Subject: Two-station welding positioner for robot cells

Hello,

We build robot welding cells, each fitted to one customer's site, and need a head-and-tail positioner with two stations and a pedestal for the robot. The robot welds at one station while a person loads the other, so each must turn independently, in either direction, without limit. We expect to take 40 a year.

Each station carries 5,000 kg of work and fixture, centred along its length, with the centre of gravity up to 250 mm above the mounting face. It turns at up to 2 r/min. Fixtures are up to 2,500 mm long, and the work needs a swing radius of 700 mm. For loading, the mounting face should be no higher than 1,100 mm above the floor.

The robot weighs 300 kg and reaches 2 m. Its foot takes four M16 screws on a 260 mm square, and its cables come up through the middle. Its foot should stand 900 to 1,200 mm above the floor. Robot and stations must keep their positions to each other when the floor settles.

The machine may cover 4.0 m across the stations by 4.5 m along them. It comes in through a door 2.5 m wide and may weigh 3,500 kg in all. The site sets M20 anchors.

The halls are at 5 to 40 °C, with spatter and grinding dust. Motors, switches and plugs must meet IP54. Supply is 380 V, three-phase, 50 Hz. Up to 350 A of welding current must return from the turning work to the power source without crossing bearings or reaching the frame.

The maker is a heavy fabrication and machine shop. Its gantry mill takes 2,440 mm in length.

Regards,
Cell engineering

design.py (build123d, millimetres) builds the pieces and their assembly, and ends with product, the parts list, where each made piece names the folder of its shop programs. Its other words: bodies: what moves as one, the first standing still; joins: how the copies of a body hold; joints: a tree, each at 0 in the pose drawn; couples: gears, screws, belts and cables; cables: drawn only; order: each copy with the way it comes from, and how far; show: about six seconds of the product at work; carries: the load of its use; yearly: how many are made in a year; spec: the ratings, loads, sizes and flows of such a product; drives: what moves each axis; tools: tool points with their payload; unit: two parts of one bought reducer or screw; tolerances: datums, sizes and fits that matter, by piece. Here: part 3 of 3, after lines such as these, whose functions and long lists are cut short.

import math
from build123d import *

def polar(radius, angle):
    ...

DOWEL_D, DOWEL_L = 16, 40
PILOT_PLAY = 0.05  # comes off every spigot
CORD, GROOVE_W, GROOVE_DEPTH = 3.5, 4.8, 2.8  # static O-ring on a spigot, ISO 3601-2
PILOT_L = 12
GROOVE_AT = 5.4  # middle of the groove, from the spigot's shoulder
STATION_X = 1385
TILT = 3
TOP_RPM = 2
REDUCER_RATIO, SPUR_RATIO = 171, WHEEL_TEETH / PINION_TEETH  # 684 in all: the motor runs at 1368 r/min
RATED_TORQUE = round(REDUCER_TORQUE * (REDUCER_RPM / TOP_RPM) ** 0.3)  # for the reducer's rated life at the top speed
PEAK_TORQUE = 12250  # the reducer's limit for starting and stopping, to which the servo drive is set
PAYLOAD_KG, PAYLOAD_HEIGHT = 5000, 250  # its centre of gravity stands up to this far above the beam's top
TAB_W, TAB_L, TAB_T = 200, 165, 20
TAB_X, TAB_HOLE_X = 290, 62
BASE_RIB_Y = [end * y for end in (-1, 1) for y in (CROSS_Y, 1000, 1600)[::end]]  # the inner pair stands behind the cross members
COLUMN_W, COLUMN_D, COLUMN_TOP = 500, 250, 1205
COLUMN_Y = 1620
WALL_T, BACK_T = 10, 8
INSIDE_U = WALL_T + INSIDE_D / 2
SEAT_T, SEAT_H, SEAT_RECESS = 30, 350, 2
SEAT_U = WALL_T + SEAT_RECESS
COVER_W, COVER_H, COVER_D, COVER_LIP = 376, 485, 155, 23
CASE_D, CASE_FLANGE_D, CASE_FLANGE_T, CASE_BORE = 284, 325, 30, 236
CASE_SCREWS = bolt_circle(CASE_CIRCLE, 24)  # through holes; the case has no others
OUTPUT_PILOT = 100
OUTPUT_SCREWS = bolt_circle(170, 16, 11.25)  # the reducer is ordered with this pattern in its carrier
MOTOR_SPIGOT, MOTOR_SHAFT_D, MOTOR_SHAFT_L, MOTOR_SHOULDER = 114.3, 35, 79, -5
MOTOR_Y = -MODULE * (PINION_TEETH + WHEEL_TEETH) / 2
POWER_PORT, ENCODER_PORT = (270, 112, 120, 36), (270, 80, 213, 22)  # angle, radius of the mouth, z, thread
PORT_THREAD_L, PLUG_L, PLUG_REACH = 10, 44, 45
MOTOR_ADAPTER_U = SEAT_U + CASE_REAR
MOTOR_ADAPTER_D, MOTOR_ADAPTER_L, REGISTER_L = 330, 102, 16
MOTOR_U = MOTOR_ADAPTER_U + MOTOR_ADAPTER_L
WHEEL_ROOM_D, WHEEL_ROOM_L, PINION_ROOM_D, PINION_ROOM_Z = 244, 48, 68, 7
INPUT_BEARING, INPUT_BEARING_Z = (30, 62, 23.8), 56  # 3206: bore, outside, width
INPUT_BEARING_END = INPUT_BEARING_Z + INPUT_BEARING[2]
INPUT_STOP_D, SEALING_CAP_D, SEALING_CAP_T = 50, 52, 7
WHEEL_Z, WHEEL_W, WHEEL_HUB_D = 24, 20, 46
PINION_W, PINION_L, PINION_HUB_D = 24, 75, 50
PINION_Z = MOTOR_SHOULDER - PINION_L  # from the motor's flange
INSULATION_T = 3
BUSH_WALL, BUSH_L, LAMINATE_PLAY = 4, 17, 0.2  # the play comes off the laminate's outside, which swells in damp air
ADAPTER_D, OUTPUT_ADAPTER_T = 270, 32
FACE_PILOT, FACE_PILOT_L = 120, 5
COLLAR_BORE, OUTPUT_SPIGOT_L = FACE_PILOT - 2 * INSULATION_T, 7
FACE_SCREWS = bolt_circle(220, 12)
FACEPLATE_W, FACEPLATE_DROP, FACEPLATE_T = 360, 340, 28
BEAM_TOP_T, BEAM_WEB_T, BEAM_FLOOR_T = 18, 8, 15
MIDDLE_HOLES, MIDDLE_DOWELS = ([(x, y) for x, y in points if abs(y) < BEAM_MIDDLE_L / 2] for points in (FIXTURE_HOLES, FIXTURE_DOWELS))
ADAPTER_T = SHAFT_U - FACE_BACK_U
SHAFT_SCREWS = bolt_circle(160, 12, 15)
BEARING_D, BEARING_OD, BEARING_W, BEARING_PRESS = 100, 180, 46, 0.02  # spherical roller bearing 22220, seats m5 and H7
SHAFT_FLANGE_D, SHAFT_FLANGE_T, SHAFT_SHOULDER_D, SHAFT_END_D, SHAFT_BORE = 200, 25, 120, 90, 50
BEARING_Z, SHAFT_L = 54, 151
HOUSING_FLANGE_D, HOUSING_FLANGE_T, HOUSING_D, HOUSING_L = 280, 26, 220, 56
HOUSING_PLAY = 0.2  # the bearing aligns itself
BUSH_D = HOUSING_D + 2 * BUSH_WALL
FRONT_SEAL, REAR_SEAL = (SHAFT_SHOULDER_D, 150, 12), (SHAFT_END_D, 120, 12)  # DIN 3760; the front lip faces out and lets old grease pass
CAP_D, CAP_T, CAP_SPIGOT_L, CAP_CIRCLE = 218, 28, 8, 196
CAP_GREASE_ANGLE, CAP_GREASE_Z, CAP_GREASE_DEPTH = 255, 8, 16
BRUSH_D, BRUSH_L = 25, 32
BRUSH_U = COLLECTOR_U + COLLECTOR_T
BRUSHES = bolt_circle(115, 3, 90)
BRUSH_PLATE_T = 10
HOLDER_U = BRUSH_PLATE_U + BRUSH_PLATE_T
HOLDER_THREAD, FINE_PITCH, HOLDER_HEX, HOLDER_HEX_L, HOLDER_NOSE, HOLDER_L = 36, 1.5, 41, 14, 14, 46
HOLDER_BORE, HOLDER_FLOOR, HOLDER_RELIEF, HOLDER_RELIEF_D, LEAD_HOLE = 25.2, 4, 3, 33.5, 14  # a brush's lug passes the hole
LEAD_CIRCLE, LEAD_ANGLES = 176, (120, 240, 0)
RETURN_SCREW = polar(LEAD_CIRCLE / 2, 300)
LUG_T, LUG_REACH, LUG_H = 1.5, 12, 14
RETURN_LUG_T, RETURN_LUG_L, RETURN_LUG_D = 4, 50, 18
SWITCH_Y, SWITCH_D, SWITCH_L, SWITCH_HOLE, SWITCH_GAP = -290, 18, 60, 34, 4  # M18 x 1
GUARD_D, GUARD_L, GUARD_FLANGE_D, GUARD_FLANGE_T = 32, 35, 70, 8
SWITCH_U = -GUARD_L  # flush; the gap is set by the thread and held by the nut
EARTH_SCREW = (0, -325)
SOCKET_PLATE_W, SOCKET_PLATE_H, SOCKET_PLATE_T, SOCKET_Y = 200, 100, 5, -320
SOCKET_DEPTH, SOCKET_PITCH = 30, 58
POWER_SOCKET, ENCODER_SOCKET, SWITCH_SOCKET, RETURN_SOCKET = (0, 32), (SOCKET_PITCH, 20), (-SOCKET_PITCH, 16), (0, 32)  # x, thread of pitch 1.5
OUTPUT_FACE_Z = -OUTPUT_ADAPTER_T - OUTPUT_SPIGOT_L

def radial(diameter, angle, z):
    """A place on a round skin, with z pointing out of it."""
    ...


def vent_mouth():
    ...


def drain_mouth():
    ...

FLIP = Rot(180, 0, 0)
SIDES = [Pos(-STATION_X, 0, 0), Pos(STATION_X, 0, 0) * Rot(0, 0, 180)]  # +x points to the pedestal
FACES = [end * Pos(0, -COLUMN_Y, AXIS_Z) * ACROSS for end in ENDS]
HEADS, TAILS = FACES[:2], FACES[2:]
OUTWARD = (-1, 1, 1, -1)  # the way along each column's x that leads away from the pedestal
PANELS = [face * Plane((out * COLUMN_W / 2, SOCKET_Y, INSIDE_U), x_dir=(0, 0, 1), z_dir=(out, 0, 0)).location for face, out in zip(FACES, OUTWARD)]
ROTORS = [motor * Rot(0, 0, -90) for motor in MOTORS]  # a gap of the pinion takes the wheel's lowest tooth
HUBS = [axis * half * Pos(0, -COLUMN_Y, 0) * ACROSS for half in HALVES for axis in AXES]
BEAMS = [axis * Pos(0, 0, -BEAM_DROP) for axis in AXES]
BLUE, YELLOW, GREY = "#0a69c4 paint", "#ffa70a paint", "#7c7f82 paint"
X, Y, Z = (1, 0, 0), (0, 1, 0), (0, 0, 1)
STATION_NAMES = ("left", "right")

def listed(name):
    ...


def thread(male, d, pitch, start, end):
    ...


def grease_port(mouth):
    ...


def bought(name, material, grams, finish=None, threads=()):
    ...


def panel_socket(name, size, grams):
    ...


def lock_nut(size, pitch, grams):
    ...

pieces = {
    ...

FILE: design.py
    "Return socket": panel_socket("insulated welding cable socket 50-70, 400 A, M32", RETURN_SOCKET[1], 200),
    "Power socket nut": lock_nut(POWER_SOCKET[1], FINE_PITCH, 12),
    "Encoder socket nut": lock_nut(ENCODER_SOCKET[1], FINE_PITCH, 5),
    "Switch socket nut": lock_nut(SWITCH_SOCKET[1], FINE_PITCH, 3),
    "Return socket nut": lock_nut(RETURN_SOCKET[1], FINE_PITCH, 12),
    "Power plug": bought("keyed angled motor plug, 4 + 2 poles, 630 V 50 A, IP67", "aluminium", 190, "dark grey paint", [thread(False, POWER_PORT[3], FINE_PITCH, (0, 0, -PORT_THREAD_L), (0, 0, 0))]),
    "Encoder plug": bought("keyed angled encoder plug, 10 poles, IP67", "aluminium", 50, "dark grey paint", [thread(False, ENCODER_PORT[3], FINE_PITCH, (0, 0, -PORT_THREAD_L), (0, 0, 0))]),

    **{listed(name): {"bought": size, "finish": BLUE} for name, size in {
        "Frame screw": "ISO4762 M16x40", "Column screw": "ISO4762 M20x50", "Faceplate screw": "ISO4762 M16x50", "Beam screw": "ISO4762 M20x40"}.items()},
    **{listed(name): {"bought": size, "finish": "blackened steel"} for name, size in {
        "Pedestal screw": "ISO4762 M16x30", "Output screw": "ISO4762 M16x40", "Head screw": "ISO4762 M16x65", "Shaft screw": "ISO4762 M16x50",
        "Reducer screw": "ISO4762 M12x50", "Housing screw": "ISO4762 M12x65",
        "Motor screw": "ISO4762 M12x40", "Gear screw": "ISO4017 M12x25", "Motor adapter screw": "ISO4762 M10x120", "Bearing cap screw": "ISO4762 M8x40",
        "Collector screw": "ISO4762 M8x20", "Post screw": "ISO4762 M8x70", "Dog screw": "ISO4762 M8x55", "Return lug screw": "ISO4762 M8x16",
        "Guard screw": "ISO4762 M6x16", "Brush lug screw": "ISO4762 M6x12", "Earth screw": "ISO4762 M6x12",
        "Cover screw": "ISO7380 M6x10", "Socket plate screw": "ISO7380 M6x12"}.items()},
    **{name: {"bought": "ISO2338 16x40"} for name in ("Frame dowel", "Pedestal dowel", "Column dowel", "Faceplate dowel", "Beam dowel")},
    "Head dowel": {"bought": "ISO2338 12x40"},
}
pieces["Motor adapter"]["threads"] = [grease_port(vent_mouth()), grease_port(drain_mouth())]
pieces["Output adapter"]["threads"] = [grease_port(Pos(0, 0, OUTPUT_FACE_Z) * FLIP)]
pieces["Bearing cap"]["threads"] = [grease_port(radial(CAP_D, CAP_GREASE_ANGLE, CAP_GREASE_Z))]
pieces["Switch guard"]["threads"] = [thread(False, SWITCH_D, 1, (0, 0, -GUARD_L), (0, 0, 0))]
pieces["Brush holder"]["threads"] = [thread(True, HOLDER_THREAD, FINE_PITCH, (0, 0, -HOLDER_NOSE), (0, 0, -HOLDER_RELIEF))]
pieces["Brush plate"]["threads"] = [thread(False, HOLDER_THREAD, FINE_PITCH, (x, y, 0), (x, y, BRUSH_PLATE_T)) for x, y in BRUSHES]

joins, order = [], []
bodies = {"frame": [], **{f"{station} {body}": [] for body in ("beam", "input", "rotor") for station in STATION_NAMES}}


def one(name, k=0):
    return f"{listed(name)}-{k + 1}"


def some(name, k, count):
    """The k-th set of count copies."""
    return [one(name, k * count + j) for j in range(count)]


def join(kind, these, those):
    joins.extend([a, b, kind] for a in these for b in those)


def point(frame, *p):
    return [round(v, 3) for v in (frame * Pos(*p)).position]


def way(frame, *v):
    return [round(c, 6) for c in (frame * Pos(*v)).position - frame.position]


def put(names, frame=None, direction=None, travel=0):
    return {"put": names, **({"from": way(frame, *direction), "travel": travel} if frame is not None else {})}


def group(name, *steps):
    order.append({"group": name, "steps": list(steps)})
    return ["@" + name]


def less(v):
    return tuple(-c for c in v)


ORIGIN = Location()

#   side beam: both column pads in one plane within 0.2; both nut plates in one plane within 0.2, and square to the pads
#   cross frame: the flanges of each side in one plane within 0.2, and square to the pedestal pad
#   column: the seat's bore 803 +-0.1 above the foot, and its face square to the foot within 0.05
#   bracket: the shelf 200 +-0.05 below the register, and square to the faceplate's back within 0.03
#   beam: both pads in one plane within 0.1, and the top parallel to them within 0.2

# Cross frame.
members, ties, flanges, feet, ped_pad = some("Cross member", 0, 2), some("Tie", 0, 2), some("Cross flange", 0, 4), some("Cross foot", 0, 4), [one("Pedestal pad")]
join("weld", members, ties + ped_pad)
join("weld", ties, ped_pad)
join("weld", members[:1], flanges[::3] + feet[:2])
join("weld", members[1:], flanges[1:3] + feet[2:])
order.append(put(group("cross frame", put(members[:1]), put(ties, ORIGIN, Y, 100), put(members[1:], ORIGIN, Y, 100), put(ped_pad, ORIGIN, Z, 60),
                       put(flanges[:2], ORIGIN, less(X), 50), put(flanges[2:], ORIGIN, X, 50), put(feet, ORIGIN, less(Z), 50))))

# Side beams. The machine is lifted by both of them, or under the cross frame, and never by one alone.
for k, side in enumerate(SIDES):
    inner, outer, deck, ribs, nuts = [one("Inner rail", k)], [one("Outer rail", k)], [one("Deck", k)], some("Base rib", k, len(BASE_RIB_Y)), some("Nut plate", k, 2)
    ends, pads = ([one(name, e) for e in (k, k + 2)] for name in ("Base end", "Column pad"))
    tabs = some("Foot tab", k, 2) + some("Foot tab", k + 2, 2)
    join("weld", inner + outer, ribs + ends + pads + deck)
    join("weld", inner, nuts)
    for j in (0, 1):
        join("press", nuts[j:j + 1], some("Frame dowel", 2 * k + j, 2))
    join("weld", deck, pads + ribs[1:-1])
    for e in (0, 1):
        join("weld", ends[e:e + 1], pads[e:e + 1] + tabs[2 * e:2 * e + 2])
    join("weld", inner, [tabs[k], tabs[3 - k]])
    join("weld", outer, [tabs[1 - k], tabs[2 + k]])
    weldment = group(f"{STATION_NAMES[k]} side beam", put(inner), put(nuts, side, X, 50), put(ribs, side, less(X), 100), put(outer, side, less(X), 100),
                     put(ends[:1], ORIGIN, less(Y), 50), put(ends[1:], ORIGIN, Y, 50), put(pads, ORIGIN, Z, 50), put(deck, ORIGIN, Z, 50), put(tabs, ORIGIN, less(Z), 50))
    order += [put(weldment, side, less(X), 100), put(some("Frame screw", k, 8), side, X, 60), put(some("Frame dowel", k, 4), side, X, 60)]

# Pedestal.
ped_foot, ped_fronts, ped_sides, ped_top = [one("Pedestal foot")], some("Pedestal front", 0, 2), some("Pedestal side", 0, 2), [one("Pedestal top")]
join("weld", ped_fronts, ped_sides)
join("weld", ped_foot + ped_top, ped_fronts + ped_sides)
join("press", ped_pad, some("Pedestal dowel", 0, 2))
weldment = group("pedestal", put(ped_foot), put(ped_sides, ORIGIN, Z, 50), put(ped_fronts[:1], ORIGIN, Y, 100), put(ped_fronts[1:], ORIGIN, less(Y), 100), put(ped_top, ORIGIN, Z, 50))
order += [put(weldment, ORIGIN, Z, 100), put(some("Pedestal screw", 0, 4), ORIGIN, Z, 60), put(some("Pedestal dowel", 0, 2), ORIGIN, Z, 60)]

# Columns.
for e, face in enumerate(FACES):
    kind, k = ("Head", "Tail")[e // 2], e % 2
    foot, back, top, rib = ([one(f"Column {name}", e)] for name in ("foot", "back", "top", "rib"))
    front, sides, seat_plate = [one(f"{kind} front", k)], [one(f"{kind} side", k), one("Outer side", e)], [one(("Reducer seat", "Bearing seat")[e // 2], k)]
    join("weld", front, sides + seat_plate + top + rib + foot)
    join("weld", sides, seat_plate + top + rib + back + foot)
    join("weld", back, top + foot)
    join("weld", top, seat_plate)
    join("press", [one("Column pad", e)], some("Column dowel", e, 2))
    weldment = group(f"{STATION_NAMES[k]} {kind.lower()} column", put(front), put(seat_plate, face, Z, 50), put(sides, face, Z, 60), put(top + rib, face, Z, 260),
                     put(back, face, Z, 50), put(foot, ORIGIN, less(Z), 50))
    order += [put(some("Column shim", e, 2), ORIGIN, Z, 30), put(weldment, ORIGIN, Z, 100), *(put(some(name, e, 4), ORIGIN, Z, 70) for name in ("Lock washer", "Column screw"))]

# Drives. Liquid gasket seals the motor's face; it isn't drawn, nor is the grease
for k, head in enumerate(HEADS):
    name = STATION_NAMES[k]
    adapter, inner, outer, clip, sun, key, wheel, cap = ([one(n, k)] for n in (
        "Motor adapter", "Input bearing inner ring", "Input bearing outer ring", "Circlip", "Input gear", "Wheel key", "Wheel", "Sealing cap"))
    rotor = [one(n, k) for n in ("Servo motor rotor", "Key", "Pinion", "Gear washer", "Gear screw")]
    end = [one(n, k + 2) for n in ("Gear washer", "Gear screw")]
    bodies[f"{name} rotor"] += rotor
    bodies[f"{name} input"] += sun + key + wheel + inner + end
    bodies[f"{name} beam"] += [one(n, k) for n in ("Reducer carrier", "Grease nipple", "Switch dog", "Dog screw")]
    join("press", adapter, cap)
    join("snap", adapter, clip)
    through_window = [way(head, 0, 0, 50), way(head, 0, -64, 0), way(head, 0, 0, 200)]
    order += [put([one("Reducer case", k), one("Reducer carrier", k)], head, less(Z), 170), put(some("Reducer screw", k, len(CASE_SCREWS)), head, less(Z), 110),
              {"put": [one("Case O-ring", k)], "path": through_window}]  # greased, and from behind, so that it never passes the seat's edge
    input_shaft = group(f"{name} input shaft", put(sun), put(key, head, X, 20), put(wheel, head, Z, 70))
    case = group(f"{name} gear case", put(adapter), put(inner + outer, head, less(Z), 110), put(clip, head, less(Z), 80), put(input_shaft, head, less(Z), 110),
                 *(put([piece], head, Z, 60) for piece in end), put(cap, head, Z, 20), put([one("Vent plug", k)], head, Z, 30), put([one("Drain plug", k)], head, less(Y), 30))
    order += [{"put": case, "path": through_window}, put(some("Motor adapter screw", k, 4), head, Z, 130)]
    motor = group(f"{name} motor", put([one("Servo motor", k), rotor[0]]), put(rotor[1:2], ROTORS[k], X, 30), *(put([piece], head, less(Z), 90) for piece in rotor[2:]))
    order += [put(motor, head, Z, 280), put(some("Motor screw", k, 4), head, Z, 260)]
    switch = group(f"{name} zero switch", put([one("Switch guard", k)]), put([one("Zero switch", k)], head, Z, 50), put([one("Switch nut", k)], head, Z, 40))
    order += [put(switch, head, less(Z), 50), put(some("Guard screw", k, 2), head, less(Z), 50)]

# Tail cartridges, with the brush gear. Liquid gasket seals the cap; it isn't drawn
for k, tail in enumerate(TAILS):
    name = STATION_NAMES[k]
    housing, front_seal, shaft, inner, outer, nut, cap, rear_seal, collector, brush_plate = ([one(n, k)] for n in (
        "Tail housing", "Front seal", "Tail shaft", "Bearing inner ring", "Bearing outer ring", "Lock nut", "Bearing cap", "Rear seal", "Collector ring", "Brush plate"))
    bodies[f"{name} beam"] += shaft + inner + nut + collector + some("Collector screw", k, 4)
    join("press", housing, front_seal)
    join("press", cap, rear_seal)
    join("press", shaft, inner)
    cartridge = group(f"{name} tail cartridge", put(housing), put(front_seal, tail, less(Z), 30), put(shaft, tail, less(Z), 140), put(inner + outer, tail, Z, 110),
                      put(nut, tail, Z, 60), put(cap, tail, Z, 60), put(some("Bearing cap screw", k, 6), tail, Z, 60), put(rear_seal, tail, Z, 40),
                      put(collector, tail, Z, 30), put(some("Collector screw", k, 4), tail, Z, 40), put(some("Insulator post", k, 3), tail, Z, 40),
                      put(brush_plate, tail, Z, 30), put(some("Insulator washer", k, 3), tail, Z, 20), put(some("Post washer", k, 3), tail, Z, 20), put(some("Post screw", k, 3), tail, Z, 80),
                      put(some("Brush", k, 3), tail, Z, 40), put(some("Brush spring", k, 3), tail, Z, 20), put(some("Brush holder", k, 3), tail, Z, 70),
                      put(some("Brush lug", k, 3), tail, Z, 60), put(some("Brush lug washer", k, 3), tail, Z, 60), put(some("Brush lug screw", k, 3), tail, Z, 70))
    order += [put([one("Insulating bush", k)], tail, less(Z), 40), put(cartridge, tail, less(Z), 220),
              *(put(some(n, k, 8), tail, less(Z), 100) for n in ("Housing sleeve", "Housing washer", "Housing screw")),
              put([one("Grease nipple", k + 2)], tail, (*polar(1, CAP_GREASE_ANGLE), 0), 40), *(put([one(n, k)], tail, Z, 140) for n in ("Return lug", "Return lug washer", "Return lug screw"))]

# Adapters and faceplate brackets. Friction carries the head's torque, so its faces and the washers' seats are bare and degreased.
# Head screws and output screws are of class 12.9, and get 320 N m crosswise; the hardened washers spread this over the glass-epoxy.
for e, hub in enumerate(HUBS):
    k = e % 2
    label = f"{STATION_NAMES[k]} {('head', 'tail')[e // 2]}"
    faceplate, shelf, gussets, beam_pins = [one(("Head faceplate", "Faceplate")[e // 2], k)], [one("Shelf", e)], some("Gusset", e, 2), some("Beam dowel", e, 2)
    join("weld", faceplate, shelf + gussets)
    join("weld", shelf, gussets)
    join("press", shelf, beam_pins)
    if e < 2:
        adapter, pin, seal, insulation, bush = ([one(n, k)] for n in ("Output adapter", "Head dowel", "Pilot O-ring", "Insulating disc", "Dowel bush"))
        hub_screws, fasteners = some("Output screw", k, len(OUTPUT_SCREWS)), [some(n, k, len(FACE_SCREWS)) for n in ("Head sleeve", "Head washer", "Head screw")]
        bodies[f"{STATION_NAMES[k]} beam"] += seal + insulation + bush
        join("press", faceplate, bush)
        on_adapter = [put(seal, hub, Z, 20), put([one("Grease nipple", k)], hub, less(Z), 30)]
        between = [put(insulation, hub, less(Z), 40)]
        on_bracket = [put(bush, hub, less(Z), 40), put([one("Switch dog", k)], hub, Z, 20), put([one("Dog screw", k)], hub, Z, 70)]
    else:
        adapter, pin = [one("Faceplate adapter", k)], [one("Faceplate dowel", k)]
        hub_screws, fasteners = some("Shaft screw", k, len(SHAFT_SCREWS)), [some("Faceplate screw", k, len(FACE_SCREWS))]
        on_adapter = between = on_bracket = []
    bodies[f"{STATION_NAMES[k]} beam"] += adapter + pin + faceplate + shelf + beam_pins + gussets + hub_screws + sum(fasteners, []) + some("Beam screw", e, 4)
    join("press", adapter, pin)
    order += [put(group(f"{label} adapter", put(adapter), put(pin, hub, less(Z), 40), *on_adapter), hub, less(Z), 40), put(hub_screws, hub, less(Z), 90), *between]
    bracket = group(f"{label} bracket", put(faceplate), put(shelf, hub, less(Z), 50), put(gussets, hub, less(Y), 130), put(beam_pins, hub, Y, 40), *on_bracket)
    order += [put(bracket, hub, less(Z), 80), *(put(names, hub, less(Z), 80) for names in fasteners)]

# Beams. The columns are shimmed and shifted in their screws' clearance until head and tail are in line within 0.2, as a dial on each faceplate shows.
# The head end is screwed down first, and the tail bearing slides along the axis to suit; the columns are shifted until the tail shaft's flange
# stands 8 +-1 off its housing, with the beam bare and cold. Only then are the columns reamed and dowelled.
# The beam stays in the crane's slings until both ends are screwed down: it never hangs from the head's flex plate alone.
# In service two trestles on the deck, 621 high, carry it, unloaded, before an end is unscrewed.
for k, beam in enumerate(BEAMS):
    top, floor, webs, ribs = [one("Beam top", k)], [one("Beam floor", k)], some("Beam web", k, 2), some("Beam rib", k, 3)
    top_ends, pads, ends = ([one(name, e) for e in (k, k + 2)] for name in ("Beam top end", "Beam pad", "Beam end"))
    bodies[f"{STATION_NAMES[k]} beam"] += top + top_ends + floor + webs + ribs + pads + ends
    join("weld", top, top_ends + webs + ribs)
    join("weld", webs, top_ends + ribs + ends + pads + floor)
    join("weld", floor, pads)
    joins.extend([a, b, "weld"] for plates in (top_ends, pads) for a, b in zip(plates, ends))
    weldment = group(f"{STATION_NAMES[k]} fixture beam", put(top), put(top_ends, beam, Z, 50), put(ribs + ends, beam, less(Z), 50), put(webs, beam, less(Z), 140),
                     put(pads, beam, less(Z), 50), put(floor, beam, less(Z), 50))
    order.append(put(weldment, beam, Z, 300))
    order += [{"put": some("Beam screw", e, 4), "path": [way(beam, 0, 0, -200), way(beam, 500, 0, 0)]} for e in (k, k + 2)]
    order += [put(some("Column dowel", e, 2), ORIGIN, Z, 70) for e in (k, k + 2)]

# Wiring and covers.
for e, face in enumerate(FACES):
    kind, k = ("Head", "Tail")[e // 2], e % 2
    if kind == "Head":
        order += [*(put([one(n, k)], face, Z, 270) for n in ("Earth lug", "Earth washer", "Earth screw")),
                  {"put": [one("Power plug", k)], "path": [way(face, 0, -15, 0), way(face, 0, 0, 150)]},
                  {"put": [one("Encoder plug", k)], "path": [way(face, 0, -15, 0), way(face, 0, 0, 100)]}]
    lines = ("Power", "Encoder", "Switch") if kind == "Head" else ("Return",)
    panel = group(f"{STATION_NAMES[k]} {kind.lower()} sockets", put([one(f"{kind} socket plate", k)]), put([one(f"{n} socket", k) for n in lines], PANELS[e], Z, 50),
                  put([one(f"{n} socket nut", k) for n in lines], PANELS[e], less(Z), 40))
    order += [put(panel, PANELS[e], Z, 60), put(some("Socket plate screw", e, 4), PANELS[e], Z, 30)]
    wrap, left, right = ([one(n, e)] for n in ("Cover wrap", "Left cheek", "Right cheek"))
    join("weld", wrap, left + right)  # TIG, ground flush
    cover = group(f"{STATION_NAMES[k]} {kind.lower()} cover", put(wrap), put(left, face, less(X), 30), put(right, face, X, 30))
    order += [put(cover, face, Z, 160), put(some("Cover screw", e, 10), face, Z, 170)]

# Supply, for each station, from the cabinet, which is a unit of its own and holds isolator, breakers, drives and stop button:
#   380 V three-phase, 16 A, which also gives the peak torque: 20 A breaker -> servo drive -> power socket -> power cable, 4 x 4 mm2 -> motor
#   24 V 1 A: the drive's brake output -> a pair in the power cable -> spring brake
#   5 V 0.2 A: the drive's encoder input -> encoder socket -> encoder cable -> absolute encoder
#   24 V 0.1 A: PLC input -> switch socket -> switch cable -> zero switch
#   protective earth: power socket -> a core of the power cable -> motor, and -> earth wire -> its own screw on a bare spot of the column
#   welding return, 350 A: beam -> bare faces of shelf and adapter -> tail shaft -> collector ring -> three brushes -> leads -> brush plate -> 70 mm2 -> return socket
#   That is the beam's only way out: with the return lead off, it measures over 1 megohm to the frame.
#   The stop button has each drive ramp its load to rest in 0.5 s and then drop the brake; 0.8 s after the button a safety relay opens both channels of its safe torque off.
#   Drives and 24 V are buffered for 1 s, so that a power cut ends in the same ramp. The cell's fence keeps people from a station that turns.


def cable(frame, diameter, finish, *route):
    return {"d": diameter, "finish": finish, "through": [["frame", point(frame, *p), way(frame, *v)] for p, v in route]}


cables = []
SOCKET_REAR = COLUMN_W / 2 + SOCKET_PLATE_T - SOCKET_DEPTH


def at_socket(out, line, y=0, u=0):
    return (out * SOCKET_REAR, SOCKET_Y + y, INSIDE_U + line[0] + u), (out, 0, 0)


for head, out in zip(HEADS, OUTWARD):
    power_y, encoder_y = (MOTOR_Y - radius - PLUG_L + d / 2 for _, radius, _, d in (POWER_PORT, ENCODER_PORT))
    power_u, encoder_u = MOTOR_U + POWER_PORT[2] - PLUG_REACH, MOTOR_U + ENCODER_PORT[2]
    cables += [
        cable(head, 16, "dark grey rubber", ((0, power_y, power_u), less(Z)), ((out * 100, SOCKET_Y + 5, INSIDE_U + 5), (out, -0.1, -0.1)), at_socket(out, POWER_SOCKET)),
        cable(head, 8, "dark grey rubber", ((out * PLUG_REACH, encoder_y, encoder_u), (out, 0, 0)), ((out * 110, encoder_y, 310), less(Z)), ((out * 120, -285, 230), (out * 0.3, -0.5, -0.8)),
              at_socket(out, ENCODER_SOCKET)),
        cable(head, 5, "black rubber", ((0, SWITCH_Y, SWITCH_U + SWITCH_L), Z), ((out * 50, -305, 65), (out, -0.2, 0.1)), at_socket(out, SWITCH_SOCKET)),
        cable(head, 5, "yellow rubber", ((EARTH_SCREW[0] - LUG_REACH, EARTH_SCREW[1], WALL_T + LUG_H), Z), ((out * 70, EARTH_SCREW[1], 95), (out, 0, 0.2)), at_socket(out, POWER_SOCKET, -4, -11))]
for tail, out in zip(TAILS, OUTWARD[2:]):
    cables.append(cable(tail, 15, "black rubber", ((RETURN_SCREW[0], RETURN_SCREW[1] - RETURN_LUG_L, HOLDER_U + RETURN_LUG_D / 2), less(Y)),
                        ((RETURN_SCREW[0], -200, HOLDER_U), less(Y)), at_socket(out, RETURN_SOCKET)))
    for (bx, by), angle in zip(BRUSHES, LEAD_ANGLES):
        lx, ly = polar(LEAD_CIRCLE / 2 - LUG_REACH, angle)
        span, exit_u = math.hypot(lx - bx, ly - by), HOLDER_U + HOLDER_L + 2
        cables.append(cable(tail, 5, "copper", ((bx, by, BRUSH_U + BRUSH_L), Z), ((bx, by, exit_u), Z), (((bx + lx) / 2, (by + ly) / 2, exit_u + span / 2), ((lx - bx) / span, (ly - by) / span, 0)),
                            ((lx, ly, exit_u), less(Z)), ((lx, ly, HOLDER_U + LUG_H), less(Z))))


def round_face(diameter, z, size, x=0, y=0, **more):
    return {"at": [x + diameter / 2, y, z], "size": size, **more}


def drawing(seat_face, register, *features):
    return {"general": "ISO 2768-mK", "datums": [list(seat_face), list(register)], "features": list(features)}


def reamed_holes(points, diameter, z, position):
    return [round_face(diameter, z, "H7", x, y, position=position) for x, y in points]


PILOT, FACE_SPIGOT, OUTPUT_SPIGOT = (d - PILOT_PLAY for d in (OUTPUT_PILOT, FACE_PILOT, COLLAR_BORE))
tolerances = {
    "Reducer seat": drawing((0, -CASE_D / 2 - 3, SEAT_RECESS), (CASE_D / 2, 0, SEAT_T / 2), round_face(CASE_D, SEAT_T / 2, "H8", ra=1.6)),
    "Bearing seat": drawing((0, -BUSH_D / 2 - 3, SEAT_RECESS), (BUSH_D / 2, 0, SEAT_T / 2), round_face(BUSH_D, SEAT_T / 2, "H8", ra=1.6)),
    "Motor adapter": drawing((0, WHEEL_ROOM_D / 2 + 10, 0), (CASE_D / 2, 0, -REGISTER_L / 2), round_face(CASE_D, -REGISTER_L / 2, "H7", ra=1.6),
                             round_face(INPUT_BEARING[1], INPUT_BEARING_END - 10, "H7", position=0.03, ra=0.8),
                             round_face(MOTOR_SPIGOT, MOTOR_ADAPTER_L - 3, "H7", y=MOTOR_Y, position=0.08, ra=1.6),
                             round_face(SEALING_CAP_D, MOTOR_ADAPTER_L - 4, "H8", ra=1.6)),
    "Wheel": drawing((0, WHEEL_HUB_D / 2, 0), (-INPUT_BEARING[0] / 2, 0, WHEEL_W / 2), round_face(-INPUT_BEARING[0], WHEEL_W / 2, "H7", ra=1.6)),
    "Pinion": drawing((0, PINION_HUB_D / 2 - 3, MOTOR_SHOULDER), (-MOTOR_SHAFT_D / 2, 0, PINION_Z / 2), round_face(-MOTOR_SHAFT_D, PINION_Z / 2, "H7", ra=1.6)),
    "Output adapter": drawing((OUTPUT_PILOT / 2 + 10, 0, 0), (PILOT / 2, 0, 1.5), round_face(PILOT, 1.5, "js7", ra=1.6),
                              round_face(OUTPUT_PILOT - 2 * GROOVE_DEPTH, GROOVE_AT, "h9", ra=1.6), round_face(OUTPUT_SPIGOT, -OUTPUT_ADAPTER_T - 3, "js7", position=0.05)),
    "Faceplate adapter": drawing((OUTPUT_PILOT / 2 + 10, 0, 0), (PILOT / 2, 0, PILOT_L / 2), round_face(PILOT, PILOT_L / 2, "js7", ra=1.6),
                                 round_face(FACE_SPIGOT, -ADAPTER_T - 2, "js7", position=0.05)),
    "Insulating disc": drawing((FACE_PILOT / 2 + 10, 0, INSULATION_T), (COLLAR_BORE / 2, 0, 0), round_face(COLLAR_BORE, 0, "H9"), round_face(FACE_PILOT - LAMINATE_PLAY, -2, "js9")),
    "Insulating bush": drawing((HOUSING_FLANGE_D / 2 - 3, 0, 0), ((BUSH_D - LAMINATE_PLAY) / 2, 0, BUSH_L / 2),
                               round_face(BUSH_D - LAMINATE_PLAY, BUSH_L / 2, "js9"), round_face(HOUSING_D, BUSH_L / 2, "H9")),
    "Faceplate": drawing((FACE_PILOT / 2 + 10, 0, FACEPLATE_T), (FACE_PILOT / 2, 0, FACEPLATE_T - 3), round_face(FACE_PILOT, FACEPLATE_T - 3, "H8", ra=1.6)),
    "Head faceplate": drawing((FACE_PILOT / 2 + 10, 0, FACEPLATE_T), (FACE_PILOT / 2, 0, FACEPLATE_T - 3), round_face(FACE_PILOT, FACEPLATE_T - 3, "H8", ra=1.6)),
    "Tail housing": drawing((HOUSING_D / 2 + 5, 0, 0), ((HOUSING_D - HOUSING_PLAY) / 2, 0, HOUSING_L / 4), round_face(HOUSING_D - HOUSING_PLAY, HOUSING_L / 4, "h8"),
                            round_face(BEARING_OD, HOUSING_L / 2, "H7", ra=1.6), round_face(FRONT_SEAL[1], FRONT_SEAL[2] / 2 - HOUSING_FLANGE_T, "H8", position=0.1, ra=1.6)),
    "Bearing cap": drawing((0, CAP_D / 2 - 3, 0), ((BEARING_OD - PILOT_PLAY) / 2, 0, -CAP_SPIGOT_L / 2), round_face(BEARING_OD - PILOT_PLAY, -CAP_SPIGOT_L / 2, "js7"),
                           round_face(REAR_SEAL[1], CAP_T - REAR_SEAL[2] / 2, "H8", position=0.1, ra=1.6)),
    "Tail shaft": drawing((OUTPUT_PILOT / 2 + 10, 0, 0), (OUTPUT_PILOT / 2, 0, PILOT_L / 2), round_face(OUTPUT_PILOT, PILOT_L / 2, "H7"),
                          round_face(BEARING_D + BEARING_PRESS, BEARING_Z + BEARING_W / 2, "js5", ra=0.8),
                          round_face(SHAFT_SHOULDER_D, BEARING_Z - 10, "h9", ra=0.4), round_face(SHAFT_END_D, SHAFT_L - 10, "h9", ra=0.4)),  # the seals' tracks
    "Collector ring": drawing((SHAFT_END_D / 2 - 5, 0, 0), ((SHAFT_END_D + PILOT_PLAY) / 2, 0, -2), round_face(SHAFT_END_D + PILOT_PLAY, -2, "H8")),
    "Beam top": drawing((0, 0, BEAM_TOP_T), (MIDDLE_DOWELS[0][0] + DOWEL_D / 2, MIDDLE_DOWELS[0][1], BEAM_TOP_T / 2), *reamed_holes(MIDDLE_DOWELS, DOWEL_D, BEAM_TOP_T / 2, 0.2)),
    "together": [["Cross flange", "Nut plate"], ["Column foot", "Column pad"], ["Pedestal foot", "Pedestal pad"], ["Faceplate", "Faceplate adapter"],
                 ["Dowel bush", "Output adapter"], ["Shelf", "Beam pad"]]}

product = {
    "name": "Twin-station head-tail welding positioner, 5 t",
    "yearly": 40,
    "pieces": pieces,
    "bodies": bodies,
    "joins": joins,
    "joints": [{"name": f"A{k + 1}{suffix}", "type": "hinge", "on": "frame", "moves": f"{STATION_NAMES[k]} {body}", "at": point(HEADS[k], 0, y, u), "axis": list(Y)}
               for k in (0, 1) for suffix, body, y, u in (("", "beam", 0, SEAT_U), (" input", "input", 0, MOTOR_ADAPTER_U + INPUT_BEARING_Z), (" rotor", "rotor", MOTOR_Y, MOTOR_U))],
    "couples": [couple for k in (0, 1) for couple in (
        {"follows": f"A{k + 1} input", "drive": f"A{k + 1}", "ratio": REDUCER_RATIO, "between": [one("Input gear", k), one("Reducer carrier", k)], "unit": True},
        {"follows": f"A{k + 1} rotor", "drive": f"A{k + 1} input", "ratio": -SPUR_RATIO, "between": [one("Pinion", k), one("Wheel", k)]})],
    "drives": [{"joint": f"A{k + 1}", "by": [one("Servo motor", k), one("Servo motor rotor", k)], "rated": RATED_TORQUE, "peak": PEAK_TORQUE, "speed": 6 * TOP_RPM, "brake": True} for k in (0, 1)],
    # Load diagram: 5 t with its centre of gravity 250 above the beam's top takes the rated torque, and at 320 the peak; higher work must be lighter.
    # Amid the bare beam, 5 t sags it 4.2; it hinges on the head's flex plate and on the tail's bearing.
    # The sag repeats from part to part, and is taught in with the seams. The load stands here as one point
    "tools": [{"on": one("Beam top", k), "at": point(BEAMS[k], 0, 0, PAYLOAD_HEIGHT), "payload_kg": PAYLOAD_KG} for k in (0, 1)],
    "carries": [{"on": [one("Beam top", k)], "newtons": round(9.81 * PAYLOAD_KG)} for k in (0, 1)] + [{"on": ped_top, "newtons": 3000}],  # the work, and a welding robot
    "tolerances": tolerances,
    "cables": cables,
    "order": order,
    "show": [{"move": {"A1": 90 + TILT, "A2": TILT}, "seconds": 1.2}, {"move": {"A1": 180 + TILT}, "seconds": 1}, {"move": {"A1": TILT}, "seconds": 1.3},
             {"move": {"A2": TILT - 90}, "seconds": 1}, {"move": {"A2": TILT - 180}, "seconds": 1}, {"move": {"A1": 0, "A2": 0}, "seconds": 1.3}],
    "spec": {"size": [2 * (STATION_X + TAB_X) + TAB_W, 2 * (COLUMN_Y + COLUMN_D + COVER_D), COLUMN_TOP], "grams": 2600000, "volts": 380, "watts": 8000, "ip": 54},
}
